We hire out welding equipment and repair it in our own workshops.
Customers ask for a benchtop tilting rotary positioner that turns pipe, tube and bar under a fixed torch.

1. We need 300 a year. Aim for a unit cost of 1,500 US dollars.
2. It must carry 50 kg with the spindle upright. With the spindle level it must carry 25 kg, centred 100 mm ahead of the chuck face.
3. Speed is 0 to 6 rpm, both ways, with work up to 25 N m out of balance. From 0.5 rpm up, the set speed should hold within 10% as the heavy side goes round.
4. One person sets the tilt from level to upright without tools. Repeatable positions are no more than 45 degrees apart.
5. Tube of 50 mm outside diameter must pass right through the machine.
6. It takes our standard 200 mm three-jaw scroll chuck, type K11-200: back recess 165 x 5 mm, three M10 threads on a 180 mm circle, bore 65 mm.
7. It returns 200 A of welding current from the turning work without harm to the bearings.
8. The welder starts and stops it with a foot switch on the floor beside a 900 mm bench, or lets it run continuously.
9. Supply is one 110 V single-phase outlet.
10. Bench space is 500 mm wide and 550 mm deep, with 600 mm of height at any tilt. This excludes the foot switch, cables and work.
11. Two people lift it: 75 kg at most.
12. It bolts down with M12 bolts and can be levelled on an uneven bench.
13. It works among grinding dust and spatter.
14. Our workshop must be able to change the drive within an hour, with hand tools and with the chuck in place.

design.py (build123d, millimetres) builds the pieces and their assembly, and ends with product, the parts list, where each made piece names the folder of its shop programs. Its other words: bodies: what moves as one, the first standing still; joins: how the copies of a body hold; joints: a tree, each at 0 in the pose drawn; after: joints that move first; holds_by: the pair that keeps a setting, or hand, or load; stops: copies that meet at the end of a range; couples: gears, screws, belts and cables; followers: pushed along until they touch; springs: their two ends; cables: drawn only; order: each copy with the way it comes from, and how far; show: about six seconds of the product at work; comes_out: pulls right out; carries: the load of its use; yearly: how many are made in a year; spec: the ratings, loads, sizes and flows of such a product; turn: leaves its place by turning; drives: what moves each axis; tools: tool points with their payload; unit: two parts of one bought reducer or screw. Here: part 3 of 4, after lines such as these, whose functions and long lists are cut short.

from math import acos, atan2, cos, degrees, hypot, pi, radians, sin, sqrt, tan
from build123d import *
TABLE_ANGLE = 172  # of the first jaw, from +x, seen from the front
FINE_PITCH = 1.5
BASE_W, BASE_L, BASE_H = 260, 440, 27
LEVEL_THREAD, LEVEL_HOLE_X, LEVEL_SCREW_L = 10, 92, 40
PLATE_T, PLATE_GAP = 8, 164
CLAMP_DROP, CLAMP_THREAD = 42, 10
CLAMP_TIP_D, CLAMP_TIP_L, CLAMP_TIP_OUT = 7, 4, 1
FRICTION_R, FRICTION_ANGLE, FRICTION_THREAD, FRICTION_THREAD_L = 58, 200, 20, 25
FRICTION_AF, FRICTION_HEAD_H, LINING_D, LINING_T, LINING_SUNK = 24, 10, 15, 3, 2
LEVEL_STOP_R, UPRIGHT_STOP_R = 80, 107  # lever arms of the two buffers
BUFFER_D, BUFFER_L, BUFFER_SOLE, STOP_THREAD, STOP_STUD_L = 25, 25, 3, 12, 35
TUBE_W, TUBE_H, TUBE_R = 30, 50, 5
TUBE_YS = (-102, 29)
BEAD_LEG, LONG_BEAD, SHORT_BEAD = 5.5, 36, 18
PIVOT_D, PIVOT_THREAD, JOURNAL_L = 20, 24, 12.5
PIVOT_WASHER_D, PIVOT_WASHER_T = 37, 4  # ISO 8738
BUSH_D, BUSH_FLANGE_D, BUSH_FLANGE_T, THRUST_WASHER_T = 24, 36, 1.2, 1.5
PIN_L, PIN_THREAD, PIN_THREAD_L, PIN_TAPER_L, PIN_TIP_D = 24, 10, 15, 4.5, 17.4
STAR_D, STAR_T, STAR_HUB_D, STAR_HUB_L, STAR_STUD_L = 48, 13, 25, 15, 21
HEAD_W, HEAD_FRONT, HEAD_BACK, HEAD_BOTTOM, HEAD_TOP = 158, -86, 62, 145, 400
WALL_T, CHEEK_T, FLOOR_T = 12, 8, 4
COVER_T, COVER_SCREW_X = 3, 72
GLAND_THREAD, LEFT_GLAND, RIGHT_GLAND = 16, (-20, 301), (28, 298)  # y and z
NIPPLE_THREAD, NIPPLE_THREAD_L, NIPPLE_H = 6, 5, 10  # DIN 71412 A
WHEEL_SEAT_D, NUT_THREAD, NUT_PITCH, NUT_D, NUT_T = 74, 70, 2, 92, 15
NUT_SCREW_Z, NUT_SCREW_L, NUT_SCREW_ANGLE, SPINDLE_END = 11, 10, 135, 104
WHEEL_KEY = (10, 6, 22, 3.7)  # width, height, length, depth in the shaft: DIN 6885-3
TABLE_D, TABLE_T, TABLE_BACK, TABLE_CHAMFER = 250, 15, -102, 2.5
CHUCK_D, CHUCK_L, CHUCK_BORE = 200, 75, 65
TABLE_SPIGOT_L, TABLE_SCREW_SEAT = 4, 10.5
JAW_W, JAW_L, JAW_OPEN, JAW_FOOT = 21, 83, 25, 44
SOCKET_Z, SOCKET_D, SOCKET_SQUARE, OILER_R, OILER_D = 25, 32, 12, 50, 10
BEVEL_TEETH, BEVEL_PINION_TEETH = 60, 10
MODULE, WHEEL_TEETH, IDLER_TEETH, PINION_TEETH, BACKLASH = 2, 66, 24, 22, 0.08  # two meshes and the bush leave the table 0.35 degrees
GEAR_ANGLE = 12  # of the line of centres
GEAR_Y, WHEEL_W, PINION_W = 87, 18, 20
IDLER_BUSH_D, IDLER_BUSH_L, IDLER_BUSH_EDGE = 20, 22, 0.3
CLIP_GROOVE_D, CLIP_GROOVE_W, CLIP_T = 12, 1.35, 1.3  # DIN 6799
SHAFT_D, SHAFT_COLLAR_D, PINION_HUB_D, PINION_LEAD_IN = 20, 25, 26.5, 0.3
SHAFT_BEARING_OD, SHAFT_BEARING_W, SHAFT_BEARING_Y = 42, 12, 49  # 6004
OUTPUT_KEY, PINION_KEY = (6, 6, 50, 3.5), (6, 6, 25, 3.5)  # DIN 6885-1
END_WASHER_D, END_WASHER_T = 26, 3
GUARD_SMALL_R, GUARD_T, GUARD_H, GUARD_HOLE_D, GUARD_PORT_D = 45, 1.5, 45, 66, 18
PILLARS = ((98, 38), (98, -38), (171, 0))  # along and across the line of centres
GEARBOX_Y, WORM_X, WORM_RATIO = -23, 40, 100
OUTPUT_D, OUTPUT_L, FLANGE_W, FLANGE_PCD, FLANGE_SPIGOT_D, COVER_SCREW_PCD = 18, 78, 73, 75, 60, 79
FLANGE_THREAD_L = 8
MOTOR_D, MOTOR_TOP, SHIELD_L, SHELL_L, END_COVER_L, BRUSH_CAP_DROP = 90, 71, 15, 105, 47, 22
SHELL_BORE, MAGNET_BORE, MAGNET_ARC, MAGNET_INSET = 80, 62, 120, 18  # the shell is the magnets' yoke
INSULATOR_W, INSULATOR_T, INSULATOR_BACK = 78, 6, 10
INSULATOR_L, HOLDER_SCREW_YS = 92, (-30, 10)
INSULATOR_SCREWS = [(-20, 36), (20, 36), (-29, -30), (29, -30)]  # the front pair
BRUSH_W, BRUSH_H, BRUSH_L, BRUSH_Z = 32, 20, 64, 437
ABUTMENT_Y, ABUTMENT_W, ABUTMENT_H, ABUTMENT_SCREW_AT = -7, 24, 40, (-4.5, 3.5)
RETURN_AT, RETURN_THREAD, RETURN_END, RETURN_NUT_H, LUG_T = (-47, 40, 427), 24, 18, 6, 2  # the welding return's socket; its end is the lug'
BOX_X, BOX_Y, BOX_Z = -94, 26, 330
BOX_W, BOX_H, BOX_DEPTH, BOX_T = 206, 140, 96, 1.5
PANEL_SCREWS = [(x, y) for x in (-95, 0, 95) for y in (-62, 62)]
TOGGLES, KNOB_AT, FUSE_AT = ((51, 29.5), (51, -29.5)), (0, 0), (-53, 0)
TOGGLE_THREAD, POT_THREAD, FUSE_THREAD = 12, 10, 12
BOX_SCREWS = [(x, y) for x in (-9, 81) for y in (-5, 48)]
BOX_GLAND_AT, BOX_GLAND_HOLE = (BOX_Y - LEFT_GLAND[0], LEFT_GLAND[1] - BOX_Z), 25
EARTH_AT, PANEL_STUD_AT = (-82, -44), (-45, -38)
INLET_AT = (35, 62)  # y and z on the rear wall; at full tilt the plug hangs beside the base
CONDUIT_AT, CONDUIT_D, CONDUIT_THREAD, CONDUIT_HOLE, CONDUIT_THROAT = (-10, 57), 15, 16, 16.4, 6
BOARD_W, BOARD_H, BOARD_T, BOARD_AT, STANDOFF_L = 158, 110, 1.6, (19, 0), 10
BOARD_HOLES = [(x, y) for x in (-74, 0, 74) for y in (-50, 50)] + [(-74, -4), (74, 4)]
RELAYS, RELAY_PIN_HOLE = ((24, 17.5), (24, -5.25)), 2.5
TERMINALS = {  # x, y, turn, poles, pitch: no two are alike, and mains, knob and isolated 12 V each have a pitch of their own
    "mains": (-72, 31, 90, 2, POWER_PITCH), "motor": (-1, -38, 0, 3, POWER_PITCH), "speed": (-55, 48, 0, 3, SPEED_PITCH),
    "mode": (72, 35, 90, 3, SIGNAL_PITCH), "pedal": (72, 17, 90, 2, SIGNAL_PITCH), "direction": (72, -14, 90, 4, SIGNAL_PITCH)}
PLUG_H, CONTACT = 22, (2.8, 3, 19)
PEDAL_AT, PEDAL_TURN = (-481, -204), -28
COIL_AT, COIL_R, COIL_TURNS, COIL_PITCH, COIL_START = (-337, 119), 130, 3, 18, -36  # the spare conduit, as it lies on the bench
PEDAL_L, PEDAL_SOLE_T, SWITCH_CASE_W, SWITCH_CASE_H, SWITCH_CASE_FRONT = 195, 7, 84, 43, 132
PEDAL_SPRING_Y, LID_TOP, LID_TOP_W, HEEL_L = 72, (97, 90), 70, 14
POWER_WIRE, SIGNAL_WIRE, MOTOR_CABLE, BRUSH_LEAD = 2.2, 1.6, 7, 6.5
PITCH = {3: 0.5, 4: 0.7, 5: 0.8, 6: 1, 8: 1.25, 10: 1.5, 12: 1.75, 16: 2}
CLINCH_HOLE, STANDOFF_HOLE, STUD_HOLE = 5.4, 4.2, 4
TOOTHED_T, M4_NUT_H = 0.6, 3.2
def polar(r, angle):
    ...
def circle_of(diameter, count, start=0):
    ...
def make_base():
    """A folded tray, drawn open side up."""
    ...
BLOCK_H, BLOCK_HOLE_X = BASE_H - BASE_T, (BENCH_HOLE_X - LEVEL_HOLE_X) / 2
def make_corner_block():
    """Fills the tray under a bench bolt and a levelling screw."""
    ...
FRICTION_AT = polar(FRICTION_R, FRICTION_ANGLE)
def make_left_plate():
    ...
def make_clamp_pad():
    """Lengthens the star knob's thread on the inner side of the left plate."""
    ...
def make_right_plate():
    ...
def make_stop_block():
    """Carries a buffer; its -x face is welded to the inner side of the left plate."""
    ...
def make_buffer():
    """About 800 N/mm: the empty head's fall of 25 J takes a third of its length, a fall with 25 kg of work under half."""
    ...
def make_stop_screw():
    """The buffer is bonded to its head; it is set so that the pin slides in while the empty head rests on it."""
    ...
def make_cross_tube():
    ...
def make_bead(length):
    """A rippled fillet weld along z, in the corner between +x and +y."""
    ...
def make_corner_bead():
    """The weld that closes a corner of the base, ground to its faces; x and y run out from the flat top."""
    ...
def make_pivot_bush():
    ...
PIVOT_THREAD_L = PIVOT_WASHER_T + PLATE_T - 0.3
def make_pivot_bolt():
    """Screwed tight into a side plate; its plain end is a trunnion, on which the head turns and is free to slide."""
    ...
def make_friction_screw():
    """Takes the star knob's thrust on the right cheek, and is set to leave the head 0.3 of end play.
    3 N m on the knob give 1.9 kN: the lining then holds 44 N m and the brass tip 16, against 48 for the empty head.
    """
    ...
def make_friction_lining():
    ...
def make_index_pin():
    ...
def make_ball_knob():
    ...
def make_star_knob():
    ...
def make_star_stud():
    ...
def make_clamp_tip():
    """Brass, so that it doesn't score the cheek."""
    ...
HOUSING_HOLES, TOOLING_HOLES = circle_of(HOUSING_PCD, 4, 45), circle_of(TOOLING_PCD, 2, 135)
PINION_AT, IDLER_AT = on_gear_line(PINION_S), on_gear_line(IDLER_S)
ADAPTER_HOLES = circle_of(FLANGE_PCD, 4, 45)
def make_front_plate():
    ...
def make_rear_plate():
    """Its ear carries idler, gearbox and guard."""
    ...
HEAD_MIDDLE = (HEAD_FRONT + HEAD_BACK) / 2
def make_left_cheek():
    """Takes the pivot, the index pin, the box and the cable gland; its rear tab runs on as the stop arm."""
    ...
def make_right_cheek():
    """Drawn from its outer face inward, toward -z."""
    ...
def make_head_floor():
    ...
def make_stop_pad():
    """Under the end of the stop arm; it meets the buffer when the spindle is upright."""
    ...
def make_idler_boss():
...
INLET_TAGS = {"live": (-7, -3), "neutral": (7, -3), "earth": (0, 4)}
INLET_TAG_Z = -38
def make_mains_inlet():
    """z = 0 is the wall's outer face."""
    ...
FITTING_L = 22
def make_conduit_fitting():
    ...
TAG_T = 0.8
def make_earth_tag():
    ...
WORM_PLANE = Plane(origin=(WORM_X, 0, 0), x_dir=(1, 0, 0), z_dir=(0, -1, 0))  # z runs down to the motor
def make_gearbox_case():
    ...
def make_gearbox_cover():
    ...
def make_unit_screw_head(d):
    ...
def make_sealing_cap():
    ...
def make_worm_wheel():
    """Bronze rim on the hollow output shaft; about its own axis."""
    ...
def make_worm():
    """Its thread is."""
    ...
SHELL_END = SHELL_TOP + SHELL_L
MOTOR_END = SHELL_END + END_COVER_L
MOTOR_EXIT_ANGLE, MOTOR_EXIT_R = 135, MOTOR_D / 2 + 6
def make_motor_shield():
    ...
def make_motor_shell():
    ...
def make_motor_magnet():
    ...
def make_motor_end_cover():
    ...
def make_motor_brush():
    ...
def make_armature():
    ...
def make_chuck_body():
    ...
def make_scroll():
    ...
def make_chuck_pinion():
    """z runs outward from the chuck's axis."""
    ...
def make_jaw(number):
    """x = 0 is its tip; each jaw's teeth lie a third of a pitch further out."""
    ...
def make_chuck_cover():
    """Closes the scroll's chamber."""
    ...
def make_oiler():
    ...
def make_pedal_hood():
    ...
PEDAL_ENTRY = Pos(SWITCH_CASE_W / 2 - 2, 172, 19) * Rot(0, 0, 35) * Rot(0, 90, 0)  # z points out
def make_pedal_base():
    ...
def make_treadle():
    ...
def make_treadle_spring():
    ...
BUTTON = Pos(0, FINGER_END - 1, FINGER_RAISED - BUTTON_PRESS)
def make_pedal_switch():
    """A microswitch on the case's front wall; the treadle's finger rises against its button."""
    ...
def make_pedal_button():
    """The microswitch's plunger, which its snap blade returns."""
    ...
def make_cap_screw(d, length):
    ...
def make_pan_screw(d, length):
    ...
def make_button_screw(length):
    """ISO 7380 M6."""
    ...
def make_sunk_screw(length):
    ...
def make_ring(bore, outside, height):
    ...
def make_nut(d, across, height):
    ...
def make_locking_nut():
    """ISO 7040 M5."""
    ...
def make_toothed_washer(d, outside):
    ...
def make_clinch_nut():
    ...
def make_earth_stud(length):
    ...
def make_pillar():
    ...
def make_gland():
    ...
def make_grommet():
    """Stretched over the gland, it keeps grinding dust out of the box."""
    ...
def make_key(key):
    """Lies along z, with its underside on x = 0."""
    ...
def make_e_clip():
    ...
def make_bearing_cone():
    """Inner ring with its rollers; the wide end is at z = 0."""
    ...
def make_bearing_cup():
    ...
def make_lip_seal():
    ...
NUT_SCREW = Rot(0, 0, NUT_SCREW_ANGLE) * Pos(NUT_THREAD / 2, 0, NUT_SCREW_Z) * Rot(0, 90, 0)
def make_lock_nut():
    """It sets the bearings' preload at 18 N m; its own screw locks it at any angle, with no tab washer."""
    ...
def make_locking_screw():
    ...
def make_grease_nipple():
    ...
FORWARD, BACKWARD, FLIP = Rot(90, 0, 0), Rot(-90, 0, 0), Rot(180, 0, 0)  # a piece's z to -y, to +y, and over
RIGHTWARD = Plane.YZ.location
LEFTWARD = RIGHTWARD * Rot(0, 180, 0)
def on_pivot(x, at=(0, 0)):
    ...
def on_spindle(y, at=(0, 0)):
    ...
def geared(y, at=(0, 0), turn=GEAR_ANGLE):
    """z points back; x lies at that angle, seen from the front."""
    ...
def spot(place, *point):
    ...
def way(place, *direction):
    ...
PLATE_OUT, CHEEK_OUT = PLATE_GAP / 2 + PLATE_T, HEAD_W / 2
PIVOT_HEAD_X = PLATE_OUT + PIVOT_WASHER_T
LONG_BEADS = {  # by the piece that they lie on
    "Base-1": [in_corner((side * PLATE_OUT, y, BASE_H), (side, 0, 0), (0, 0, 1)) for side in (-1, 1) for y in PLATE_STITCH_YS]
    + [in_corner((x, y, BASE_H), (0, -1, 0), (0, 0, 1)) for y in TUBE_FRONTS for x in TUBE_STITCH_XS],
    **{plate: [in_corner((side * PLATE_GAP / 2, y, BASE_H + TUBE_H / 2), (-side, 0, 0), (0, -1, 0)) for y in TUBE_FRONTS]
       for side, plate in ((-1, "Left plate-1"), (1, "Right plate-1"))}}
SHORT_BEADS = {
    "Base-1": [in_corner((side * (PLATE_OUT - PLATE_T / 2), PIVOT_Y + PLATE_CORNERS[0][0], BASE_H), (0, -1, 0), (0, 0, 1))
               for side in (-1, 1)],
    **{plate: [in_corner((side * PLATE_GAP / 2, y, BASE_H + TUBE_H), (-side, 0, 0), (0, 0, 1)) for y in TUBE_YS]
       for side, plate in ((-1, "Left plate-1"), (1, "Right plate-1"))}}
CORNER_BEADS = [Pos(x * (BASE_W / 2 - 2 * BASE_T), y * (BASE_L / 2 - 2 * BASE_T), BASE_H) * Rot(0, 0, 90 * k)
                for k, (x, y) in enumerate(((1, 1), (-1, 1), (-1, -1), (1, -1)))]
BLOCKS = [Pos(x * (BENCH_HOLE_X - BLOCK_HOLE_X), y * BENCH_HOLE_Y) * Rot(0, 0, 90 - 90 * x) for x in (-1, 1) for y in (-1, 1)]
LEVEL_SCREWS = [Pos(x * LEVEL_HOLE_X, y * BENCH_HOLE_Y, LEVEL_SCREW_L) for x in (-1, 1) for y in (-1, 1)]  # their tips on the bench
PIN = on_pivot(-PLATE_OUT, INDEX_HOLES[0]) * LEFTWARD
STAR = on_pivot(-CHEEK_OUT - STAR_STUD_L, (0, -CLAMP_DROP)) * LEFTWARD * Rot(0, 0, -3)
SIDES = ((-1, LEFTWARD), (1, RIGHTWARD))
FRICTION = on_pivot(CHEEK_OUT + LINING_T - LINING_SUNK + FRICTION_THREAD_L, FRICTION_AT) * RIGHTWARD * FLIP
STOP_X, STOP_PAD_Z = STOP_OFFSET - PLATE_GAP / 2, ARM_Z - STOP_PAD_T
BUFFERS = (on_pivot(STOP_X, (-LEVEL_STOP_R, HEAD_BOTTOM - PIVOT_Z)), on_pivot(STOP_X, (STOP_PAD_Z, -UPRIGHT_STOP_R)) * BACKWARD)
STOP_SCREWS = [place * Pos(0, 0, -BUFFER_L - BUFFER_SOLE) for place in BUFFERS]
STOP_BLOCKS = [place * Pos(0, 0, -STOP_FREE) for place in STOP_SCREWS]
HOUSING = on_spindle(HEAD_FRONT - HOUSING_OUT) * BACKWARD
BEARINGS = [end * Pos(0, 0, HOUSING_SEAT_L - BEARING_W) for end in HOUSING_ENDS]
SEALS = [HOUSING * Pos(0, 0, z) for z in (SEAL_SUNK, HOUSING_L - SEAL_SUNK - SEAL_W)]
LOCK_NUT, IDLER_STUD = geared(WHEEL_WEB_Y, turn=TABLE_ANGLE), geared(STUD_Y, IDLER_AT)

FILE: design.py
SPINDLE = geared(NOSE_Y, turn=TABLE_ANGLE)
TABLE = on_spindle(TABLE_BACK) * FORWARD * Rot(0, 0, TABLE_ANGLE)
CHUCK = TABLE * Pos(0, 0, TABLE_T)
JAWS = [CHUCK * Rot(0, 0, 120 * k) * Pos(JAW_OPEN, 0, 0) for k in range(3)]
SOCKETS = [CHUCK * Rot(0, 0, 120 * k + 300) * Pos(0, 0, SOCKET_Z) * Rot(0, 90, 0) for k in range(3)]
WHEEL_TURN = (TABLE_ANGLE - GEAR_ANGLE) * WHEEL_TEETH  # sets the teeth in mesh
IDLER_TURN, PINION_TURN = GEAR_ANGLE + (180 - WHEEL_TURN) / IDLER_TEETH, GEAR_ANGLE + WHEEL_TURN / PINION_TEETH
SHAFT = geared(SHAFT_Y, PINION_AT, PINION_TURN)
GEARBOX = on_spindle(GEARBOX_Y, PINION_AT) * FORWARD
WORM = GEARBOX * WORM_PLANE.location
GUARD = geared(HEAD_BACK)
COVER = Pos(0, HEAD_MIDDLE, HEAD_TOP)
INSULATOR = Pos(0, INSULATOR_Y, HEAD_TOP + COVER_T)
RETURN = Pos(*RETURN_AT) * BACKWARD
LUG = RETURN * Pos(0, 0, -RETURN_END - LUG_T / 2) * FLIP * Rot(0, 0, 90) * Pos(0, -10, 0)
BOX = Pos(BOX_X, BOX_Y, BOX_Z) * LEFTWARD
PANEL_IN, PANEL_OUT = BOX * Pos(0, 0, BOX_DEPTH), BOX * Pos(0, 0, BOX_DEPTH + BOX_T)
BOARD = BOX * Pos(*BOARD_AT, STANDOFF_L)
REAR_WALL = BOX * Pos(-BOX_W / 2, 0, 0) * RIGHTWARD
INLET, FITTING = REAR_WALL * Pos(*INLET_AT) * FLIP, REAR_WALL * Pos(*CONDUIT_AT) * FLIP
EARTH = BOX * Pos(*EARTH_AT, BOX_T)  # on a spot that is masked from the paint
PANEL_STUD = PANEL_IN * Pos(*PANEL_STUD_AT) * FLIP
BONDS = EARTH * Pos(0, 0, TOOTHED_T + TAG_T + M4_NUT_H)  # the supply's earth has a nut to itself; motor, pedal and panel lie above it
EARTH_TAGS = [EARTH, *[BONDS * Pos(0, 0, TAG_T * k) * Rot(0, 0, turn) for k, turn in enumerate((-130, 40, -40))],
              PANEL_STUD * Rot(0, 0, -90)]
EARTH_WASHERS = [EARTH_TAGS[k] * Pos(0, 0, TAG_T) for k in (0, 3, 4)]
EARTH_NUTS = [washer * Pos(0, 0, TOOTHED_T) for washer in EARTH_WASHERS]
PLUGS = {name: BOARD * Pos(x, y, BOARD_T) * Rot(0, 0, turn) for name, (x, y, turn, _, _) in TERMINALS.items()}
CONTACTS = [PLUGS[name] * Pos(x, 0, 0) for name, sizes in TERMINALS.items() for x in pole_xs(*sizes[3:])]
GLANDS = (Pos(-CHEEK_OUT, *LEFT_GLAND) * LEFTWARD, Pos(CHEEK_OUT, *RIGHT_GLAND) * RIGHTWARD)
SHAFT_ENDS = (SHAFT * Pos(0, 0, -1) * FLIP, SHAFT * Pos(0, 0, SHAFT_L + 1))
PEDAL = Pos(*PEDAL_AT) * Rot(0, 0, PEDAL_TURN)

if __name__ == "__main__":
    cross_tube, pivot_bush, pivot_bolt = make_cross_tube(), make_pivot_bush(), make_pivot_bolt()
    stop_block, stop_screw, buffer, stop_nut = make_stop_block(), make_stop_screw(), make_buffer(), make_nut(STOP_THREAD, 18, 6)
    nipple, cone, cup, seal = make_grease_nipple(), make_bearing_cone(), make_bearing_cup(), make_lip_seal()
    end_washer, pillar, gland, box_spacer = make_end_washer(), make_pillar(), make_gland(), make_box_spacer()
    chuck_pinion, magnet, motor_brush, screw_head = make_chuck_pinion(), make_motor_magnet(), make_motor_brush(), make_unit_screw_head(5)
    toggle, toggle_lever, toggle_boot = make_toggle(), make_toggle_lever(), make_toggle_boot()

    relay, relay_socket, contact = make_relay(), make_relay_socket(), make_terminal_contact()
    terminals = {name: PLUGS[name] * make_terminal(*sizes[3:]) for name, sizes in TERMINALS.items()}
    m6x16, m6x55, m8x16, m10x20 = make_cap_screw(6, 16), make_cap_screw(6, 55), make_cap_screw(8, 16), make_cap_screw(10, 20)
    level_screw = make_cap_screw(LEVEL_THREAD, LEVEL_SCREW_L)
    button_25, sunk_12, sunk_16 = make_button_screw(25), make_sunk_screw(12), make_sunk_screw(16)
    m3x6, m3x10, m4x10, m5x10 = make_pan_screw(3, 6), make_pan_screw(3, 10), make_pan_screw(4, 10), make_pan_screw(5, 10)
    m3_nut, m4_nut, locking_nut, clinch_nut = make_nut(3, 5.5, 2.4), make_nut(4, 7, M4_NUT_H), make_locking_nut(), make_clinch_nut()
    pivot_washer, cover_washer = make_ring(PIVOT_THREAD + 0.1, PIVOT_WASHER_D, PIVOT_WASHER_T), make_ring(6.4, 12, 1.6)
    earth_washer, box_washer, earth_tag = make_toothed_washer(4, 8), make_toothed_washer(6, 11), make_earth_tag()
    long_bead, short_bead, corner_bead = make_bead(LONG_BEAD), make_bead(SHORT_BEAD), make_corner_bead()
    corner_block, standoff, wheel_bearing = make_corner_block(), make_ring(3, STANDOFF_HOLE, STANDOFF_L), make_ring(30.06, 55, 12.9)

    assembly = Compound(children=[
        Pos(0, 0, BASE_H) * FLIP * make_base(),  # Base-1
        on_pivot(-PLATE_OUT) * RIGHTWARD * make_left_plate(),  # Left plate-1
        on_pivot(PLATE_GAP / 2) * RIGHTWARD * make_right_plate(),  # Right plate-1
        *[place * corner_block for place in BLOCKS],  # Corner block
        *[place * level_screw for place in LEVEL_SCREWS],  # Levelling screw
        on_pivot(-PLATE_GAP / 2, (0, -CLAMP_DROP)) * RIGHTWARD * make_clamp_pad(),  # Clamp pad-1
        *[Pos(0, y, BASE_H + TUBE_H / 2) * cross_tube for y in TUBE_YS],  # Cross tube
        *[place * long_bead for places in LONG_BEADS.values() for place in places],  # Long weld
        *[place * short_bead for places in SHORT_BEADS.values() for place in places],  # Short weld
        *[place * corner_bead for place in CORNER_BEADS],  # Corner weld
        *[place * stop_block for place in STOP_BLOCKS],  # Stop block
        *[place * stop_nut for place in STOP_BLOCKS],  # Stop nut
        *[place * stop_screw for place in STOP_SCREWS],  # Stop screw
        *[place * buffer for place in BUFFERS],  # Buffer
        on_pivot(-PLATE_GAP / 2) * RIGHTWARD * make_ring(PIVOT_D, BUSH_FLANGE_D, THRUST_WASHER_T),  # Thrust washer-1
        *[on_pivot(side * PLATE_OUT) * out * pivot_washer for side, out in SIDES],  # Pivot washer
        *[on_pivot(side * PIVOT_HEAD_X) * out * Rot(180, 0, 26) * pivot_bolt for side, out in SIDES],  # Pivot bolt
        PIN * make_index_pin(),  # Index pin-1
        PIN * make_ball_knob(),  # Ball knob-1
        STAR * make_star_knob(),  # Star knob-1
        STAR * make_star_stud(),  # Clamp stud-1
        STAR * Pos(0, 0, -STAR_STUD_L) * make_clamp_tip(),  # Clamp tip-1
        FRICTION * make_friction_screw(),  # Friction screw-1
        FRICTION * Pos(0, 0, FRICTION_THREAD_L - LINING_SUNK) * make_friction_lining(),  # Friction lining-1
        on_pivot(PLATE_OUT, FRICTION_AT) * RIGHTWARD * make_nut(FRICTION_THREAD, 30, 10),  # Friction nut-1

        on_spindle(HEAD_FRONT + WALL_T) * FORWARD * make_front_plate(),  # Front plate-1
        on_spindle(HEAD_BACK) * FORWARD * make_rear_plate(),  # Rear plate-1
        on_pivot(-CHEEK_OUT) * RIGHTWARD * make_left_cheek(),  # Left cheek-1
        on_pivot(CHEEK_OUT) * RIGHTWARD * make_right_cheek(),  # Right cheek-1
        Pos(0, HEAD_MIDDLE, HEAD_BOTTOM) * make_head_floor(),  # Head floor-1
        on_pivot(BUFFER_D / 2 - CHEEK_OUT, (UPRIGHT_STOP_R, STOP_PAD_Z)) * make_stop_pad(),  # Stop pad-1
        *[on_pivot(side * (CHEEK_OUT + BUSH_FLANGE_T)) * out * FLIP * pivot_bush for side, out in SIDES],  # Pivot bush
        geared(HEAD_BACK, IDLER_AT) * make_idler_boss(),  # Idler boss-1
        COVER * make_top_cover(),  # Top cover-1
        *[COVER * Pos(*at, COVER_T) * cover_washer for at in COVER_SCREWS],  # Cover washer
        *[COVER * Pos(*at, COVER_T + 1.6) * m6x16 for at in COVER_SCREWS],  # Cover screw
        *[place * gland for place in GLANDS],  # Gland

        HOUSING * make_bearing_housing(),  # Bearing housing-1
        *[HOUSING * Pos(*at) * FLIP * m6x16 for at in HOUSING_HOLES],  # Housing screw
        *[place * nipple for place in (HOUSING * HOUSING_NIPPLE, IDLER_STUD * Pos(0, 0, STUD_L))],  # Grease nipple
        *[place * cup for place in BEARINGS],  # Spindle bearing outer
        *[place * cone for place in BEARINGS],  # Spindle bearing inner
        *[place * seal for place in SEALS],  # Lip seal
        SPINDLE * make_spindle(),  # Spindle-1
        geared(WHEEL_FROM, turn=TABLE_ANGLE) * make_gear_wheel(),  # Gear wheel-1
        SPINDLE * Pos(WHEEL_SEAT_D / 2 - WHEEL_KEY[3], 0, WHEEL_KEY_FROM) * make_key(WHEEL_KEY),  # Wheel key-1
        LOCK_NUT * make_lock_nut(),  # Lock nut-1
        LOCK_NUT * NUT_SCREW * make_locking_screw(),  # Locking screw-1
        TABLE * make_faceplate(),  # Faceplate-1
        *[TABLE * Pos(*at, TABLE_SCREW_SEAT) * m8x16 for at in NOSE_HOLES],  # Faceplate screw
        *[TABLE * Pos(*at, TABLE_SCREW_SEAT) * FLIP * m10x20 for at in CHUCK_HOLES],  # Chuck screw

        CHUCK * make_chuck_body(),  # Chuck body-1
        CHUCK * make_chuck_cover(),  # Chuck cover-1
        CHUCK * make_scroll(),  # Scroll-1
        *[place * chuck_pinion for place in SOCKETS],  # Chuck pinion
        JAWS[0] * make_jaw(0),  # First jaw-1
        JAWS[1] * make_jaw(1),  # Second jaw-1
        JAWS[2] * make_jaw(2),  # Third jaw-1
        CHUCK * Pos(*polar(OILER_R, -60), CHUCK_L) * make_oiler(),  # Oiler-1

        IDLER_STUD * make_idler_stud(),  # Idler stud-1
        geared(GEAR_Y - PINION_W / 2, IDLER_AT, IDLER_TURN) * make_idler(),  # Idler-1
        geared(GEAR_Y - IDLER_BUSH_L / 2, IDLER_AT) * make_idler_bush(),  # Idler bush-1
        geared(STUD_Y + STUD_GROOVE + (CLIP_GROOVE_W - CLIP_T) / 2, IDLER_AT) * make_e_clip(),  # Idler clip-1
        geared(PINION_FROM, PINION_AT, PINION_TURN) * make_pinion(),  # Pinion-1
        SHAFT * make_pinion_shaft(),  # Pinion shaft-1
        SHAFT * Pos(OUTPUT_D / 2 - OUTPUT_KEY[3], 0, OUTPUT_KEY_FROM) * make_key(OUTPUT_KEY),  # Output key-1
        SHAFT * Pos(SHAFT_D / 2 - PINION_KEY[3], 0, PINION_KEY_FROM) * make_key(PINION_KEY),  # Pinion key-1
        *[place * end_washer for place in SHAFT_ENDS],  # End washer
        *[place * Pos(0, 0, END_WASHER_T) * m6x16 for place in SHAFT_ENDS],  # Shaft screw
        geared(SHAFT_BEARING_Y, PINION_AT) * make_ring(SHAFT_D, 27, SHAFT_BEARING_W),  # Shaft bearing inner-1
        geared(SHAFT_BEARING_Y, PINION_AT) * make_ring(27.5, SHAFT_BEARING_OD, SHAFT_BEARING_W),  # Shaft bearing outer-1
        geared(ADAPTER_Y, PINION_AT, 0) * make_gearbox_adapter(),  # Gearbox adapter-1
        *[geared(HEAD_BACK, PINION_AT, 0) * Pos(*at) * m6x55 for at in ADAPTER_HOLES],  # Gearbox screw
        *[GUARD * Pos(*at) * pillar for at in PILLARS],  # Guard pillar
        GUARD * make_guard_band(),  # Guard band-1
        GUARD * Pos(0, 0, GUARD_H) * make_guard_back(),  # Guard back-1
        *[GUARD * Pos(*at, GUARD_H + GUARD_T) * m5x10 for at in PILLARS],  # Guard screw

        GEARBOX * make_gearbox_case(),  # Gearbox case-1
        GEARBOX * make_gearbox_cover(),  # Gearbox cover-1
        *[GEARBOX * Pos(*at, FLANGE_W / 2 - 5) * screw_head for at in circle_of(COVER_SCREW_PCD, 4)],  # Gearbox cover screw
        *[WORM * Pos(*at, MOTOR_TOP - 8) * FLIP * screw_head for at in circle_of(FLANGE_PCD, 4, 45)],  # Motor screw
        GEARBOX * make_sealing_cap(),  # Sealing cap-1
        *[GEARBOX * turn * Pos(0, 0, 15.1) * wheel_bearing for turn in (Location(), FLIP)],  # Output bearing
        WORM * Pos(0, 0, -44) * make_ring(17.06, 40, 11.9),  # Upper worm bearing-1
        WORM * Pos(0, 0, 32.1) * make_ring(20.06, 42, 11.9),  # Lower worm bearing-1
        geared(GEARBOX_Y, PINION_AT, PINION_TURN) * make_worm_wheel(),  # Worm wheel-1
        GEARBOX * make_worm(),  # Worm-1
        GEARBOX * make_motor_shield(),  # Motor shield-1
        GEARBOX * make_motor_shell(),  # Motor shell-1
        GEARBOX * make_motor_end_cover(),  # Motor end cover-1
        *[WORM * Rot(0, 0, turn - MAGNET_ARC / 2) * WORM_PLANE.location.inverse() * magnet for turn in (90, 270)],  # Motor magnet
        *[WORM * Rot(0, 0, turn) * WORM_PLANE.location.inverse() * motor_brush for turn in (0, 180)],  # Motor brush
        WORM * Pos(0, 0, MOTOR_TOP + 4) * make_ring(15.06, 35, 10.9),  # Upper motor bearing-1
        WORM * Pos(0, 0, MOTOR_END - 12.9) * make_ring(12.06, 32, 9.9),  # Lower motor bearing-1
        GEARBOX * make_armature(),  # Armature-1

        INSULATOR * make_insulator(),  # Insulator-1
        *[INSULATOR * Pos(*at, INSULATOR_T - INSULATOR_SUNK) * sunk_16 for at in INSULATOR_SCREWS],  # Insulator screw
        *[COVER * Pos(*at) * FLIP * locking_nut for at in INSULATOR_HOLES],  # Insulator nut
        *[INSULATOR * Pos(0, y, HOLDER_SUNK) * FLIP * sunk_12 for y in HOLDER_SCREW_YS],  # Holder screw
        Pos(0, 0, INSULATOR_TOP) * make_brush_holder(),  # Brush holder-1
        Pos(0, ABUTMENT_Y, INSULATOR_TOP) * make_spring_abutment(),  # Spring abutment-1
        Pos(-ABUTMENT_W / 2, ABUTMENT_Y, INSULATOR_TOP) * Pos(0, *ABUTMENT_SCREW_AT) * LEFTWARD * make_unit_screw_head(3),  # Abutment screw-1
        Pos(0, TABLE_BACK, BRUSH_Z) * make_brush(),  # Earth brush-1
        Pos(0, ABUTMENT_Y, BRUSH_Z) * FORWARD * make_brush_spring(),  # Brush spring-1
        LUG * make_return_lug(),  # Return lug-1
        RETURN * make_socket_plate(),  # Socket plate-1
        RETURN * make_return_socket(),  # Return socket-1
        RETURN * Pos(0, 0, -COVER_T) * FLIP * make_nut(RETURN_THREAD, 30, RETURN_NUT_H),  # Socket nut-1
        RETURN * Pos(0, 0, -RETURN_END - LUG_T) * FLIP * m8x16,  # Lug screw-1

        BOX * make_control_box(),  # Control box-1
        *[BOX * Pos(*at) * FLIP * box_spacer for at in BOX_SCREWS],  # Box spacer
        *[BOX * Pos(*at, BOX_T) * box_washer for at in BOX_SCREWS],  # Box washer
        *[BOX * Pos(*at, BOX_T + TOOTHED_T) * button_25 for at in BOX_SCREWS],  # Box screw
        BOX * Pos(*BOX_GLAND_AT) * make_grommet(),  # Grommet-1
        *[BOX * Pos(*at, BOX_DEPTH - BOX_T) * FLIP * clinch_nut for at in PANEL_SCREWS],  # Clinch nut
        *[BOX * Pos(*at) * standoff for at in STANDOFFS],  # Standoff
        BOX * Pos(*EARTH_AT) * make_earth_stud(16),  # Earth stud-1
        PANEL_STUD * make_earth_stud(12),  # Panel stud-1
        *[place * earth_tag for place in EARTH_TAGS],  # Earth tag
        *[place * earth_washer for place in EARTH_WASHERS],  # Earth washer
        *[place * m4_nut for place in EARTH_NUTS],  # Earth nut
        INLET * make_mains_inlet(),  # Mains inlet-1
        *[REAR_WALL * Pos(*at, -3) * FLIP * m3x10 for at in INLET_SCREWS],  # Inlet screw
        *[REAR_WALL * Pos(*at, BOX_T) * m3_nut for at in INLET_SCREWS],  # Inlet nut
        FITTING * make_conduit_fitting(),  # Conduit fitting-1
        FITTING * FLIP * Pos(0, 0, BOX_T) * make_nut(CONDUIT_THREAD, 20, 4),  # Fitting nut-1
        FITTING * Pos(0, 0, -8) * FLIP * make_ring(3.6, 8, 3.6),  # Cable tie-1
        BOARD * make_drive_board(),  # Drive board-1
        *[BOARD * Pos(*at, BOARD_T) * m3x6 for at in BOARD_HOLES],  # Board screw
        *[BOARD * Pos(*at, BOARD_T) * relay_socket for at in RELAYS],  # Relay socket
        *[BOARD * Pos(*at, BOARD_T) * relay for at in RELAYS],  # Relay
        terminals["mains"],  # Power terminal-1
        terminals["motor"],  # Motor terminal-1
        terminals["speed"],  # Speed terminal-1
        terminals["mode"],  # Control terminal-1
        terminals["direction"],  # Direction terminal-1
        terminals["pedal"],  # Pedal terminal-1
        *[place * contact for place in CONTACTS],  # Terminal contact
        PANEL_IN * make_panel(),  # Panel-1
        *[PANEL_OUT * Pos(*at) * m4x10 for at in PANEL_SCREWS],  # Panel screw
        *[PANEL_IN * Pos(*at) * toggle for at in TOGGLES],  # Toggle switch
        *[PANEL_IN * Pos(*at, TOGGLE_PIVOT_Z) * toggle_lever for at in TOGGLES],  # Toggle lever
        *[PANEL_OUT * Pos(*at) * toggle_boot for at in TOGGLES],  # Toggle boot
        PANEL_IN * Pos(*KNOB_AT) * make_potentiometer(),  # Potentiometer-1
        PANEL_IN * Pos(*KNOB_AT) * make_pot_shaft(),  # Potentiometer shaft-1
        PANEL_OUT * Pos(*KNOB_AT) * make_nut(POT_THREAD, 13, 2.5),  # Potentiometer nut-1
        PANEL_IN * Pos(*KNOB_AT, KNOB_Z) * make_speed_knob(),  # Speed knob-1
        PANEL_IN * Pos(*KNOB_AT, KNOB_Z) * make_knob_cap(),  # Knob cap-1
        PANEL_OUT * Pos(*FUSE_AT) * make_fuse_holder(),  # Fuse holder-1
        PANEL_IN * Pos(*FUSE_AT) * FLIP * make_nut(FUSE_THREAD, 15, 3),  # Fuse holder nut-1

        PEDAL * make_pedal_base(),  # Pedal base-1
        PEDAL * make_pedal_hood(),  # Pedal hood-1
        PEDAL * make_treadle(),  # Treadle-1
        PEDAL * Pos(0, PEDAL_SPRING_Y, PEDAL_SOLE_T) * make_treadle_spring(),  # Treadle spring-1
        PEDAL * make_pedal_switch(),  # Pedal switch-1
        PEDAL * BUTTON * make_pedal_button(),  # Pedal button-1
    ])


# ---------------------------------------------------------------- product
BLUE, BLACK_STEEL, SILVER_PAINT = "#2f86d0 paint", "blackened steel", "#d6d6d2 paint"
GEAR_MOTOR = "DC worm gear motor: 90 V 120 W 1800 rpm brushed motor on an NMRV040 gearbox 100:1"
SCROLL_CHUCK = "three-jaw scroll chuck K11-200 (bevel reducer, scroll and rack jaws)"
FOOT_SWITCH = "guarded foot switch 250 V 10 A"
BRUSH_SET = "copper-graphite earth brush 250 A with holder, leads and lug"
TAPER_BEARING = "tapered roller bearing 32015, 75 x 115 x 25"
LOCKING_NUT = "slotted lock nut M70 x 2, 92 x 15, with brass-tipped locking screw"
STAR_SCREW, STOP_BUFFER = "star knob 50 with brass-tipped stud M10 x 21", "stop screw M12 x 35 with polyurethane buffer 25 x 25, 90 Shore A"
TOGGLE_SWITCH, POT = "toggle switch ON-OFF-ON 250 V 6 A", "potentiometer 10 k linear 24 mm"
TERMINAL = "pluggable screw terminal with coded header: pitch 7.62 for power (12 A), 5.08 for control, 3.81 for the knob"
KNOB, RELAY = "push-on knob 25 with aluminium cap, for a 6 mm knurled shaft", "plug-in relay DPDT 12 V coil 12 A with PCB socket"


def made(name, material, finish, **more):
    return {name: {"folder": name.lower().replace(" ", "_"), "material": material, "finish": finish, **more}}


def bought(name, what, finish, material, grams, **more):
    return {name: {"bought": what, "finish": finish, "material": material, "grams": grams, **more}}


def standard(name, what, finish):
    return {name: {"bought": what, "finish": finish}}


def thread(male, d, start, end, pitch=None, at=(0, 0)):
    return {"male": male, "d": d, "pitch": pitch or PITCH[d], "from": [*at, start], "to": [*at, end]}


def copies(name, count, first=1):
    return [f"{name}-{k}" for k in range(first, first + count)]


def one(*names):
    return [f"{name}-1" for name in names]


def put(what, direction=None, travel=None, **more):
    return {"put": [what] if isinstance(what, str) else what, **({"from": direction, "travel": travel} if direction else {}), **more}


def hinge(name, on, moves, place, axis=(0, 0, 1), **more):
    return {"name": name, "type": "hinge", "on": on, "moves": moves, "at": spot(place, 0, 0, 0), "axis": way(place, *axis), **more}


def slide(name, on, moves, place, axis, **more):
    return {**hinge(name, on, moves, place, axis, **more), "type": "slide"}


S235, C45, DC01, BRONZE, FREE_CUTTING = "mild steel S235", "steel C45", "steel DC01", "phosphor bronze", "free-cutting steel 11SMnPb30"
STAINLESS, PHENOLIC, SPRING_STEEL = "stainless steel 304", "phenolic laminate", "spring steel"
PIECES = {
    **made("Base", S235, BLUE), **made("Cross tube", S235, BLUE),
    **made("Left plate", S235, BLUE, threads=[thread(False, PIVOT_THREAD, 0, PLATE_T, FINE_PITCH)]),
    **made("Right plate", S235, BLUE, threads=[thread(False, PIVOT_THREAD, 0, PLATE_T, FINE_PITCH),
                                               thread(False, FRICTION_THREAD, 0, PLATE_T, FINE_PITCH, FRICTION_AT)]),
    **made("Corner block", S235, BLUE, threads=[thread(False, LEVEL_THREAD, 0, BLOCK_H, at=(-BLOCK_HOLE_X, 0))]),
    **made("Clamp pad", S235, BLUE), **made("Pivot bush", BRONZE, "bronze"),
    **made("Pivot bolt", C45, BLACK_STEEL, threads=[thread(True, PIVOT_THREAD, 2 * FINE_PITCH, PIVOT_THREAD_L, FINE_PITCH)]),
    **made("Friction screw", C45, BLACK_STEEL, threads=[thread(True, FRICTION_THREAD, 2 * FINE_PITCH, FRICTION_THREAD_L, FINE_PITCH)]),
    **made("Stop block", S235, BLUE), **made("Stop pad", S235, BLUE),
    **made("Index pin", C45, BLACK_STEEL),
    **made("Front plate", S235, BLUE), **made("Rear plate", S235, BLUE), **made("Idler boss", S235, BLUE),
    **made("Left cheek", S235, BLUE), **made("Right cheek", S235, BLUE), **made("Head floor", S235, BLUE),
    **made("Top cover", S235, BLUE), **made("Bearing housing", C45, BLACK_STEEL), **made("Faceplate", C45, BLACK_STEEL),
    **made("Spindle", C45, BLACK_STEEL, threads=[thread(True, NUT_THREAD, WHEEL_SEAT_END + 2 * NUT_PITCH, SPINDLE_L, NUT_PITCH)]),
    **made("Gear wheel", C45, "steel"), **made("Idler", C45, "steel"), **made("Pinion", C45, "steel"),
    **made("Idler bush", BRONZE, "bronze"), **made("Idler stud", C45, "steel"),
    **made("Pinion shaft", C45, "steel"), **made("End washer", FREE_CUTTING, "zinc steel"), **made("Gearbox adapter", C45, BLACK_STEEL),
    **made("Guard band", DC01, BLUE), **made("Guard back", DC01, BLUE),
    **made("Insulator", PHENOLIC, "#b57f2e plastic"), **made("Brush spring", SPRING_STEEL, "zinc steel"),
    **made("Socket plate", S235, BLUE),
    **made("Control box", DC01, BLUE), **made("Panel", STAINLESS, "stainless steel"), **made("Box spacer", FREE_CUTTING, "zinc steel"),
    **made("Drive board", "FR4", "green plastic"),

    **standard("Stop nut", "ISO4035 M12", "zinc steel"), **standard("Friction nut", "ISO4035 M20x1.5", BLACK_STEEL),
    **standard("Cover washer", "ISO7089 M6", BLACK_STEEL), **standard("Cover screw", "ISO4762 M6x16", BLACK_STEEL),
    **standard("Housing screw", "ISO4762 M6x16", BLACK_STEEL), **standard("Shaft screw", "ISO4762 M6x16", BLACK_STEEL),
    **standard("Faceplate screw", "ISO4762 M8x16", BLACK_STEEL), **standard("Chuck screw", "ISO4762 M10x20", BLACK_STEEL),
    **standard("Gearbox screw", "ISO4762 M6x55", BLACK_STEEL), **standard("Guard screw", "ISO7045 M5x10", "zinc steel"),
    **standard("Insulator screw", "ISO10642 M5x16", BLACK_STEEL), **standard("Insulator nut", "ISO7040 M5", "zinc steel"),
    **standard("Box screw", "ISO7380 M6x25", "zinc steel"), **standard("Panel screw", "ISO7045 M4x10", "zinc steel"),
    **standard("Clinch nut", "CLINCH M4", "zinc steel"), **standard("Standoff", "STANDOFF M3x10", "zinc steel"),
    **standard("Board screw", "ISO7045 M3x6", "zinc steel"), **standard("Holder screw", "ISO10642 M5x12", "zinc steel"),
    **standard("Lug screw", "ISO4762 M8x16", "zinc steel"),
    **standard("Earth stud", "STUD M4x16", "zinc steel"), **standard("Earth nut", "ISO4032 M4", "zinc steel"),
    **standard("Inlet screw", "ISO7045 M3x10", "zinc steel"), **standard("Inlet nut", "ISO4032 M3", "zinc steel"),
    **standard("Idler clip", "DIN6799 12", BLACK_STEEL), **standard("Gland", "GLAND M16", "black plastic"),
    **standard("Shaft bearing inner", "BEARING 6004", "steel"), **standard("Shaft bearing outer", "BEARING 6004", "steel"),

    **bought("Long weld", "welding wire ER70S-6, laid as a 36 mm stitch", BLUE, S235, 6),
    **bought("Short weld", "welding wire ER70S-6, laid as an 18 mm stitch", BLUE, S235, 3),
    **bought("Corner weld", "welding wire ER70S-6, laid as a corner seam", BLUE, S235, 4),
    **bought("Ball knob", "ball knob DIN 319-E, 40, with steel bush M10", "black plastic", "bakelite", 45,
             threads=[thread(False, PIN_THREAD, 0, PIN_THREAD_L + 3)]),
    **bought("Star knob", STAR_SCREW, "black plastic", "PA6", 30),
    **bought("Clamp stud", STAR_SCREW, BLACK_STEEL, "steel", 22, threads=[thread(True, CLAMP_THREAD, 0, CLAMP_TIP_OUT - STAR_STUD_L)]),
    **bought("Clamp tip", STAR_SCREW, "brass", "brass", 1.3),
    **bought("Friction lining", "moulded brake lining, disc 15 x 3, friction 0.4", "#4a4038 plastic", "bakelite", 1),
    **bought("Stop screw", STOP_BUFFER, "zinc steel", "steel", 42, threads=[thread(True, STOP_THREAD, 0, -STOP_STUD_L)]),
    **bought("Buffer", STOP_BUFFER, "black rubber", "TPU", 15),
    **bought("Levelling screw", "cap screw ISO 4762 M10 x 40, threaded to the head", "zinc steel", "steel", 33,
             threads=[thread(True, LEVEL_THREAD, 0, -LEVEL_SCREW_L)]),
    **bought("Pivot washer", "washer ISO 8738, 24 x 37 x 4", BLACK_STEEL, "steel", 20),
    **bought("Thrust washer", "hardened thrust washer 20 x 36 x 1.5", "steel", "steel", 8),
    **bought("Grease nipple", "grease nipple DIN 71412 A M6", "zinc steel", "steel", 3,
             threads=[thread(True, NIPPLE_THREAD, 0, -NIPPLE_THREAD_L)]),
    **bought("Spindle bearing inner", TAPER_BEARING, "steel", "steel", 620),
    **bought("Spindle bearing outer", TAPER_BEARING, "steel", "steel", 270),
    **bought("Lip seal", "radial shaft seal 85 x 115 x 12 NBR", "black rubber", "rubber NBR", 75),
    **bought("Lock nut", LOCKING_NUT, "steel", "steel", 305, threads=[
        thread(False, NUT_THREAD, 0, NUT_T, NUT_PITCH),
        {**thread(False, 6, 0, 0), "from": spot(NUT_SCREW, 0, 0, 0), "to": spot(NUT_SCREW, 0, 0, (NUT_D - NUT_THREAD) / 2)}]),
    **bought("Locking screw", LOCKING_NUT, BLACK_STEEL, "steel", 2, threads=[thread(True, 6, 0, NUT_SCREW_L)]),
    **bought("Wheel key", "parallel key DIN 6885-3, 10 x 6 x 22", "steel", "steel", 9),
    **bought("Output key", "parallel key DIN 6885, 6 x 6 x 50", "steel", "steel", 14),
    **bought("Pinion key", "parallel key DIN 6885, 6 x 6 x 25", "steel", "steel", 7),
    **bought("Guard pillar", "hexagon spacer M5 x 45, male and female", "zinc steel", "steel", 18,
             threads=[thread(True, 5, 0, -8), thread(False, 5, GUARD_H, GUARD_H - 12)]),

    **bought("Chuck body", SCROLL_CHUCK, "steel", "cast iron", 11000, threads=[thread(False, 10, 0, 20, at=at) for at in CHUCK_HOLES]),
    **bought("Chuck cover", SCROLL_CHUCK, "steel", "cast iron", 600), **bought("Scroll", SCROLL_CHUCK, "steel", "steel", 950),
    **bought("Chuck pinion", SCROLL_CHUCK, "steel", "steel", 165), **bought("Oiler", SCROLL_CHUCK, "brass", "brass", 5),
    **bought("First jaw", SCROLL_CHUCK, "steel", "steel", 710), **bought("Second jaw", SCROLL_CHUCK, "steel", "steel", 710),
    **bought("Third jaw", SCROLL_CHUCK, "steel", "steel", 710),

    **bought("Gearbox case", GEAR_MOTOR, SILVER_PAINT, "aluminium A380", 1000,
             threads=[thread(False, 6, -FLANGE_W / 2, FLANGE_THREAD_L - FLANGE_W / 2, at=at) for at in ADAPTER_HOLES]),
    **bought("Gearbox cover", GEAR_MOTOR, SILVER_PAINT, "aluminium A380", 130),
    **bought("Sealing cap", GEAR_MOTOR, "#8c8c8c paint", "rubber NBR", 10),
    **bought("Gearbox cover screw", GEAR_MOTOR, "zinc steel", "steel", 2), **bought("Motor screw", GEAR_MOTOR, "zinc steel", "steel", 2),
    **bought("Output bearing", GEAR_MOTOR, "steel", "steel", 115), **bought("Upper worm bearing", GEAR_MOTOR, "steel", "steel", 65),
    **bought("Lower worm bearing", GEAR_MOTOR, "steel", "steel", 68),
    **bought("Worm wheel", GEAR_MOTOR, "bronze", "phosphor bronze", 600), **bought("Worm", GEAR_MOTOR, "steel", "steel", 210),
    **bought("Motor shield", GEAR_MOTOR, "aluminium", "aluminium A380", 125),
    **bought("Motor shell", GEAR_MOTOR, "#222d55 paint", "steel", 1100),
    **bought("Motor end cover", GEAR_MOTOR, "#1c1d1f paint", "aluminium A380", 300),
    **bought("Motor magnet", GEAR_MOTOR, "dark grey paint", "ferrite", 225),
    **bought("Motor brush", GEAR_MOTOR, "dark grey paint", "graphite", 5), **bought("Armature", GEAR_MOTOR, "copper", "steel", 1500),
    **bought("Upper motor bearing", GEAR_MOTOR, "steel", "steel", 45), **bought("Lower motor bearing", GEAR_MOTOR, "steel", "steel", 37),

    **bought("Brush holder", BRUSH_SET, "zinc", "zinc", 230,
             threads=[thread(False, 5, 0, RAIL_H - 0.5, at=(0, INSULATOR_Y + y)) for y in HOLDER_SCREW_YS]),
    **bought("Spring abutment", BRUSH_SET, "brass", "steel", 25), **bought("Abutment screw", BRUSH_SET, BLACK_STEEL, "steel", 0.5),
    **bought("Earth brush", BRUSH_SET, "copper", "copper", 230),
    **bought("Return lug", "angled ring lug 35 mm2 for M8", "tin", "copper", 13),
    **bought("Return socket", "insulated panel socket for welding cable, 250 A, with M8 terminal", "black plastic", "brass", 120,
             threads=[thread(True, RETURN_THREAD, 0, -12, FINE_PITCH), thread(False, 8, -RETURN_END, 16 - RETURN_END)]),
    **bought("Socket nut", "panel nut M24 x 1.5", "black plastic", "PA6", 2,
             threads=[thread(False, RETURN_THREAD, 0, RETURN_NUT_H, FINE_PITCH)]),

    **bought("Mains inlet", "filtered mains inlet IEC C14 250 V 6 A", "black plastic", "PA6 V0", 40),
    **bought("Fuse holder", "panel fuse holder with fuse 5 x 20, T 5 A 250 V", "black plastic", "bakelite", 8,
             threads=[thread(True, FUSE_THREAD, 0, -11, 1)]),
    **bought("Fuse holder nut", "panel nut M12 x 1", "black plastic", "PA6", 1, threads=[thread(False, FUSE_THREAD, 0, 3, 1)]),
    **bought("Toggle switch", TOGGLE_SWITCH, "black plastic", "bakelite", 20, threads=[thread(True, TOGGLE_THREAD, 0, 9, 0.75)]),
    **bought("Toggle lever", TOGGLE_SWITCH, "#3a3a3c plastic", "brass", 5),
    **bought("Toggle boot", "sealing boot with nut M12 x 0.75", "#3a3a3c plastic", "brass", 5,
             threads=[thread(False, TOGGLE_THREAD, 0, 8, 0.75)]),
    **bought("Potentiometer", POT, "zinc steel", "steel", 20, threads=[thread(True, POT_THREAD, 0, 7.5, 0.75)]),
    **bought("Potentiometer shaft", POT, "brass", "brass", 5),
    **bought("Potentiometer nut", "panel nut M10 x 0.75", "zinc steel", "steel", 1.3, threads=[thread(False, POT_THREAD, 0, 2.5, 0.75)]),
    **bought("Speed knob", KNOB, "black plastic", "ABS", 7), **bought("Knob cap", KNOB, "aluminium", "aluminium", 1),
    **bought("Relay", RELAY, "clear", "PC", 35), **bought("Relay socket", RELAY, "black plastic", "PA6 V0", 8),
    **bought("Power terminal", TERMINAL, "#3fae49 plastic", "PA6 V0", 3),
    **bought("Motor terminal", TERMINAL, "#3fae49 plastic", "PA6 V0", 4),
    **bought("Speed terminal", TERMINAL, "#3fae49 plastic", "PA6 V0", 2),
    **bought("Control terminal", TERMINAL, "#3fae49 plastic", "PA6 V0", 3),
    **bought("Direction terminal", TERMINAL, "#3fae49 plastic", "PA6 V0", 4),
    **bought("Pedal terminal", TERMINAL, "#3fae49 plastic", "PA6 V0", 2), **bought("Terminal contact", TERMINAL, "tin", "brass", 1.2),
    **bought("Cable tie", "cable tie 100 x 3.6, as a strain relief", "black plastic", "PA6", 0.2),
    **bought("Panel stud", "weld stud M4 x 12, ISO 13918", "stainless steel", STAINLESS, 1.2, threads=[thread(True, 4, 0, 12)]),
    **bought("Earth tag", "ring terminal M4", "tin", "copper", 1),
    **bought("Earth washer", "toothed lock washer DIN 6798 A 4.3", "zinc steel", "steel", 0.14),
    **bought("Box washer", "toothed lock washer DIN 6798 A 6.4", "zinc steel", "steel", 0.3),
    **bought("Grommet", "open grommet, bore 20, for a hole of 25 in 1.5 sheet", "black rubber", "rubber NBR", 1.5),
    **bought("Conduit fitting", "conduit gland M16 x 1.5 for 15 mm conduit", "black plastic", "PA6", 7,
             threads=[thread(True, CONDUIT_THREAD, 0, -8, 1.5)]),
    **bought("Fitting nut", "gland nut M16 x 1.5", "black plastic", "PA6", 1, threads=[thread(False, CONDUIT_THREAD, 0, 4, 1.5)]),

    **bought("Pedal base", FOOT_SWITCH, "#8e8e90 paint", "aluminium A380", 430),
    **bought("Pedal hood", FOOT_SWITCH, "#ee961c paint", "aluminium A380", 620),
    **bought("Treadle", FOOT_SWITCH, "#8e8e90 paint", "aluminium A380", 110),
    **bought("Treadle spring", FOOT_SWITCH, "zinc steel", "spring steel", 3),
    **bought("Pedal switch", FOOT_SWITCH, "black plastic", "PBT-GF30", 8),
    **bought("Pedal button", FOOT_SWITCH, "black plastic", "PBT-GF30", 0.1),
}

BEADS = {"Long weld": LONG_BEADS, "Short weld": SHORT_BEADS, "Corner weld": {"Base-1": CORNER_BEADS}}
WELDS = [(f"{name}-{k}", on) for name, beads in BEADS.items()
         for k, on in enumerate([on for on, places in beads.items() for _ in places], 1)]
HEAD_WELDMENT = one("Front plate", "Rear plate", "Left cheek", "Right cheek", "Head floor", "Idler boss", "Stop pad")
GEAR_MOTOR_CASE = (one("Gearbox case", "Gearbox cover", "Sealing cap", "Upper worm bearing", "Lower worm bearing", "Motor shield",
                       "Motor shell", "Motor end cover", "Upper motor bearing", "Lower motor bearing")
                   + copies("Gearbox cover screw", 4) + copies("Motor screw", 4) + copies("Output bearing", 2)
                   + copies("Motor magnet", 2) + copies("Motor brush", 2))
JAW_NAMES = one("First jaw", "Second jaw", "Third jaw")
CHUCK_FIXED = one("Chuck body", "Chuck cover", "Oiler")
BOARD_PARTS = (copies("Relay socket", 2) + copies("Terminal contact", len(CONTACTS))
               + one("Power terminal", "Motor terminal", "Speed terminal", "Control terminal", "Direction terminal", "Pedal terminal"))
HEAD_COUNTS = {
    "Pivot bush": 2, "Top cover": 1, "Cover washer": 4, "Cover screw": 4, "Gland": 2,
    "Bearing housing": 1, "Housing screw": 4, "Spindle bearing outer": 2, "Lip seal": 2, "Grease nipple": 2,
    "Idler stud": 1, "Idler clip": 1, "Shaft bearing outer": 1, "Gearbox adapter": 1, "Gearbox screw": 4,
    "Guard pillar": 3, "Guard band": 1, "Guard back": 1, "Guard screw": 3,
    "Insulator": 1, "Insulator screw": 4, "Insulator nut": 4, "Holder screw": 2, "Brush holder": 1,
    "Spring abutment": 1, "Abutment screw": 1, "Brush spring": 1,
    "Return lug": 1, "Socket plate": 1, "Return socket": 1, "Socket nut": 1, "Lug screw": 1,
    "Control box": 1, "Box spacer": 4, "Box washer": 4, "Box screw": 4, "Grommet": 1, "Clinch nut": 6, "Standoff": len(BOARD_HOLES),
    "Earth stud": 1, "Panel stud": 1, "Earth tag": 5, "Earth washer": 3, "Earth nut": 3,
    "Mains inlet": 1, "Inlet screw": 2, "Inlet nut": 2, "Conduit fitting": 1, "Fitting nut": 1, "Cable tie": 1,
    "Drive board": 1, "Board screw": len(BOARD_HOLES), "Relay": 2, "Panel": 1, "Panel screw": 6, "Toggle switch": 2, "Toggle boot": 2,
    "Potentiometer": 1, "Potentiometer nut": 1, "Fuse holder": 1, "Fuse holder nut": 1}
BODIES = {
    "stand": one("Base", "Left plate", "Right plate"),
    "head": HEAD_WELDMENT + GEAR_MOTOR_CASE + BOARD_PARTS + [copy for name, count in HEAD_COUNTS.items() for copy in copies(name, count)],
    "table": (one("Spindle", "Gear wheel", "Wheel key", "Lock nut", "Locking screw", "Faceplate") + CHUCK_FIXED
              + copies("Spindle bearing inner", 2) + copies("Faceplate screw", 6) + copies("Chuck screw", 3)),
    "idler": one("Idler", "Idler bush"),
    "pinion": (one("Pinion", "Pinion shaft", "Output key", "Pinion key", "Shaft bearing inner", "Worm wheel")
               + copies("End washer", 2) + copies("Shaft screw", 2)),
    "rotor": one("Worm", "Armature"),
    "scroll": one("Scroll"),
    **{f"chuck pinion {k}": [f"Chuck pinion-{k}"] for k in (1, 2, 3)},
    **{f"jaw {k}": [jaw] for k, jaw in enumerate(JAW_NAMES, 1)},
    "index pin": one("Index pin", "Ball knob"),
    "star knob": one("Star knob", "Clamp stud", "Clamp tip"),
    "mode lever": ["Toggle lever-1"], "direction lever": ["Toggle lever-2"],
    "speed knob": one("Potentiometer shaft", "Speed knob", "Knob cap"),
    "treadle": one("Treadle"), "pedal button": one("Pedal button"),
    "brush": one("Earth brush"),
}

PIN_PULL, CLAMP_TURN = 16, 720
BEVEL_RATIO = BEVEL_TEETH / BEVEL_PINION_TEETH
JAW_RANGE = (2 - JAW_OPEN, 42.5 - JAW_OPEN)  # grips 4 to 85
UP, DOWN, LEFT, RIGHT, FRONT, BACK = [0, 0, 1], [0, 0, -1], [-1, 0, 0], [1, 0, 0], [0, -1, 0], [0, 1, 0]


def run(d, finish, *points):
    """A cable through (body, place, point, direction)."""
    return {"d": d, "finish": finish, "through": [[body, spot(place, *at), way(place, *heading)] for body, place, at, heading in points]}


def backward(*points):
    return [(body, place, at, [-h for h in heading]) for body, place, at, heading in points[::-1]]


def in_box(at, heading):
    return "head", BOX, at, heading


def service_loop(down, back):
    """Down the box and back up it, each at an x and a z."""
    return in_box((down[0], -50, down[1]), (0, -1, 0)), in_box((back[0], -50, back[1]), (0, 1, 0))


def into_plug(name, pole):
    return "head", PLUGS[name], (pole_xs(*TERMINALS[name][3:])[pole], 0, CONTACT[2]), (0, 0, -1)


def over_plug(name, pole):
    return "head", PLUGS[name], (pole_xs(*TERMINALS[name][3:])[pole], 0, PLUG_H + 4), (0, 0, -1)


def from_inlet(tag):
    return "head", INLET, (*INLET_TAGS[tag], INLET_TAG_Z), (0, 0, -1)


def into_earth(k):
    return "head", EARTH_TAGS[k], (0, 14, 2), (0, -1, 0)


def from_toggle(k, tag):
    return "head", PANEL_IN * Pos(*TOGGLES[k]), (0, (tag - 1) * TOGGLE_TAG_PITCH, TOGGLE_TAG_Z), (0, 0, -1)


WORLD, FUSE = Location(), PANEL_OUT * Pos(*FUSE_AT)
EARTH_GREEN, JACKET_END = "#9ac425 plastic", 27
COMMUTATOR = GEARBOX * Pos(WORM_X, -SHELL_END - BRUSH_CAP_DROP)
MOTOR_EXIT = COMMUTATOR * Rot(0, MOTOR_EXIT_ANGLE + 90, 0) * Pos(0, 0, MOTOR_EXIT_R)
MOTOR_WAY = [
    ("head", GLANDS[0], (0, 0, JACKET_END), (0, 0, -1)), ("head", GLANDS[0], (0, 0, -7), (0, 0, -1)),
    ("head", WORLD, (-50, -16, 276), (0.2, 0.2, -1)), ("head", WORLD, (0, 2, 246), (1, 0.4, 0)),
    ("head", WORLD, (50, 24, 273), (0.2, 0.2, 1)),
    ("head", GLANDS[1], (0, 0, -7), (0, 0, 1)), ("head", GLANDS[1], (0, 0, 26), (0, 0, 1)), ("head", WORLD, (132, 32, 268), (0, 0, -1)),
    ("head", WORLD, (120, 33, 172), (0, 0, -1)),
    ("head", MOTOR_EXIT, (0, 0, 0), (0, 0, -1)), ("head", MOTOR_EXIT, (0, 0, -11), (0, 0, -1))]
AT_BRUSH = [[("head", COMMUTATOR, (-3, 0, -24), (1, 0, 0))],
            [("head", COMMUTATOR, (-26, 2, 4), (0, 0, 1)), ("head", COMMUTATOR, (-3, 0, 24), (1, 0, 0))]]
# the conduit is 3 m long; its spare length lies in a coil, from the top turn down
COIL = [("stand", Pos(*COIL_AT, CONDUIT_D / 2 + 1.5) * Rot(0, 0, COIL_START - turn),
         (COIL_R, 0, COIL_PITCH * (COIL_TURNS - turn / 360)), (0, -1, 0)) for turn in range(0, 360 * COIL_TURNS + 1, 45)]
CONDUIT_WAY = [
    ("head", FITTING, (0, 0, 4), (0, 0, 1)), ("head", FITTING, (0, 0, FITTING_L), (0, 0, 1)),
    ("head", WORLD, (-147, 200, 268), (0.08, -0.03, -1)),
    *COIL, ("stand", WORLD, (-298, -36, 11), (-0.75, -0.58, 0.1)),
    ("stand", PEDAL * PEDAL_ENTRY, (0, 0, 12), (0, 0, -1)), ("stand", PEDAL * PEDAL_ENTRY, (0, 0, 0), (0, 0, -1))]
PEDAL_WAY = [("head", FITTING, (0, 0, -12), (0, 0, 1)), *CONDUIT_WAY, ("stand", PEDAL * PEDAL_ENTRY, (0, 0, -10), (0, 0, -1))]

# Rails and what they reach:
#   110 V AC, 2.7 A rms at rated load and 3.9 A at the limit: 6 A inlet, T 5 A fuse in the live core, mains plug, inrush resistor, bridge
#   Earth: from the inlet to the stud, and on to motor, pedal and panel; toothed washers bond the box to the head
#   150 V DC on C1 and C2, chopped by Q1 to 0 to 90 V, 1.7 A: relays K1 and K2, motor plug, cable through the head to the motor
#     U1 holds the back EMF at what the knob sets and the current to 2.6 A; more than 1.9 A trips it, a jam in 6 s
#   11 V, 9 mA, dropped from the bus for the regulator, and 5 V from U1 through the speed plug to the potentiometer
#   12 V, 0.25 A, isolated: module PS1, pedal and mode toggle, direction toggle, coil of K1 or K2, and K3, which switches the regulator on
#   Either toggle at off, or the pedal let go, stops the chopper; then the relay drops, and R4 brakes for 1 s before the other can pull in
#   Welding return, 250 A: faceplate, brush, two leads, lug, insulated socket
CABLES = [
    run(POWER_WIRE, "blue plastic", from_inlet("neutral"), in_box((-54, 39, 52), (0.2, -0.4, -1)), over_plug("mains", 1),
        into_plug("mains", 1)),
    run(POWER_WIRE, EARTH_GREEN, from_inlet("earth"), in_box((-57, 22, 52), (-0.3, -1, -0.5)), in_box((-78, -8, 22), (-0.3, -1, -0.8)),
        into_earth(0)),
    # the panel's wires loop down to the bottom of the box, so that it swings open with all of them connected
    run(POWER_WIRE, "red plastic", from_inlet("live"), in_box((-56, 19, 70), (0, -1, 0.5)), in_box((-66, -6, 76), (-0.2, -1, 0)),
        *service_loop((-66, 78), (-58, 63)), ("head", FUSE, FUSE_TIP, (0, 1, 0))),
    run(POWER_WIRE, "red plastic", ("head", FUSE, FUSE_RING, (0, -1, 0)), *service_loop((-51, 73), (-42, 60)),
        in_box((-48, 8, 55), (-0.2, 1, -0.1)), over_plug("mains", 0), into_plug("mains", 0)),
    run(POWER_WIRE, EARTH_GREEN, ("head", EARTH_TAGS[4], (0, 14, 2), (0, 1, 0)), in_box((4, -52, 86), (1, -0.4, -0.5)),
        in_box((12, -61, 56), (-0.5, 0, -1)), in_box((-28, -58, 34), (-1, 0.3, 0)), in_box((-50, -28, 32), (-0.8, 0.6, -0.4)), into_earth(3)),
    *[run(SIGNAL_WIRE, "yellow plastic", ("head", PANEL_IN * Pos(*KNOB_AT), tag, (0, -1, 0)),
          *service_loop((tag[0] / 2 - 10, 78), (tag[0] / 2 - 24, 63)), in_box((tag[0] / 2 - 30, 20, 57), (-0.1, 1, -0.1)),
          over_plug("speed", k), into_plug("speed", k)) for k, tag in enumerate(POT_TAGS)],
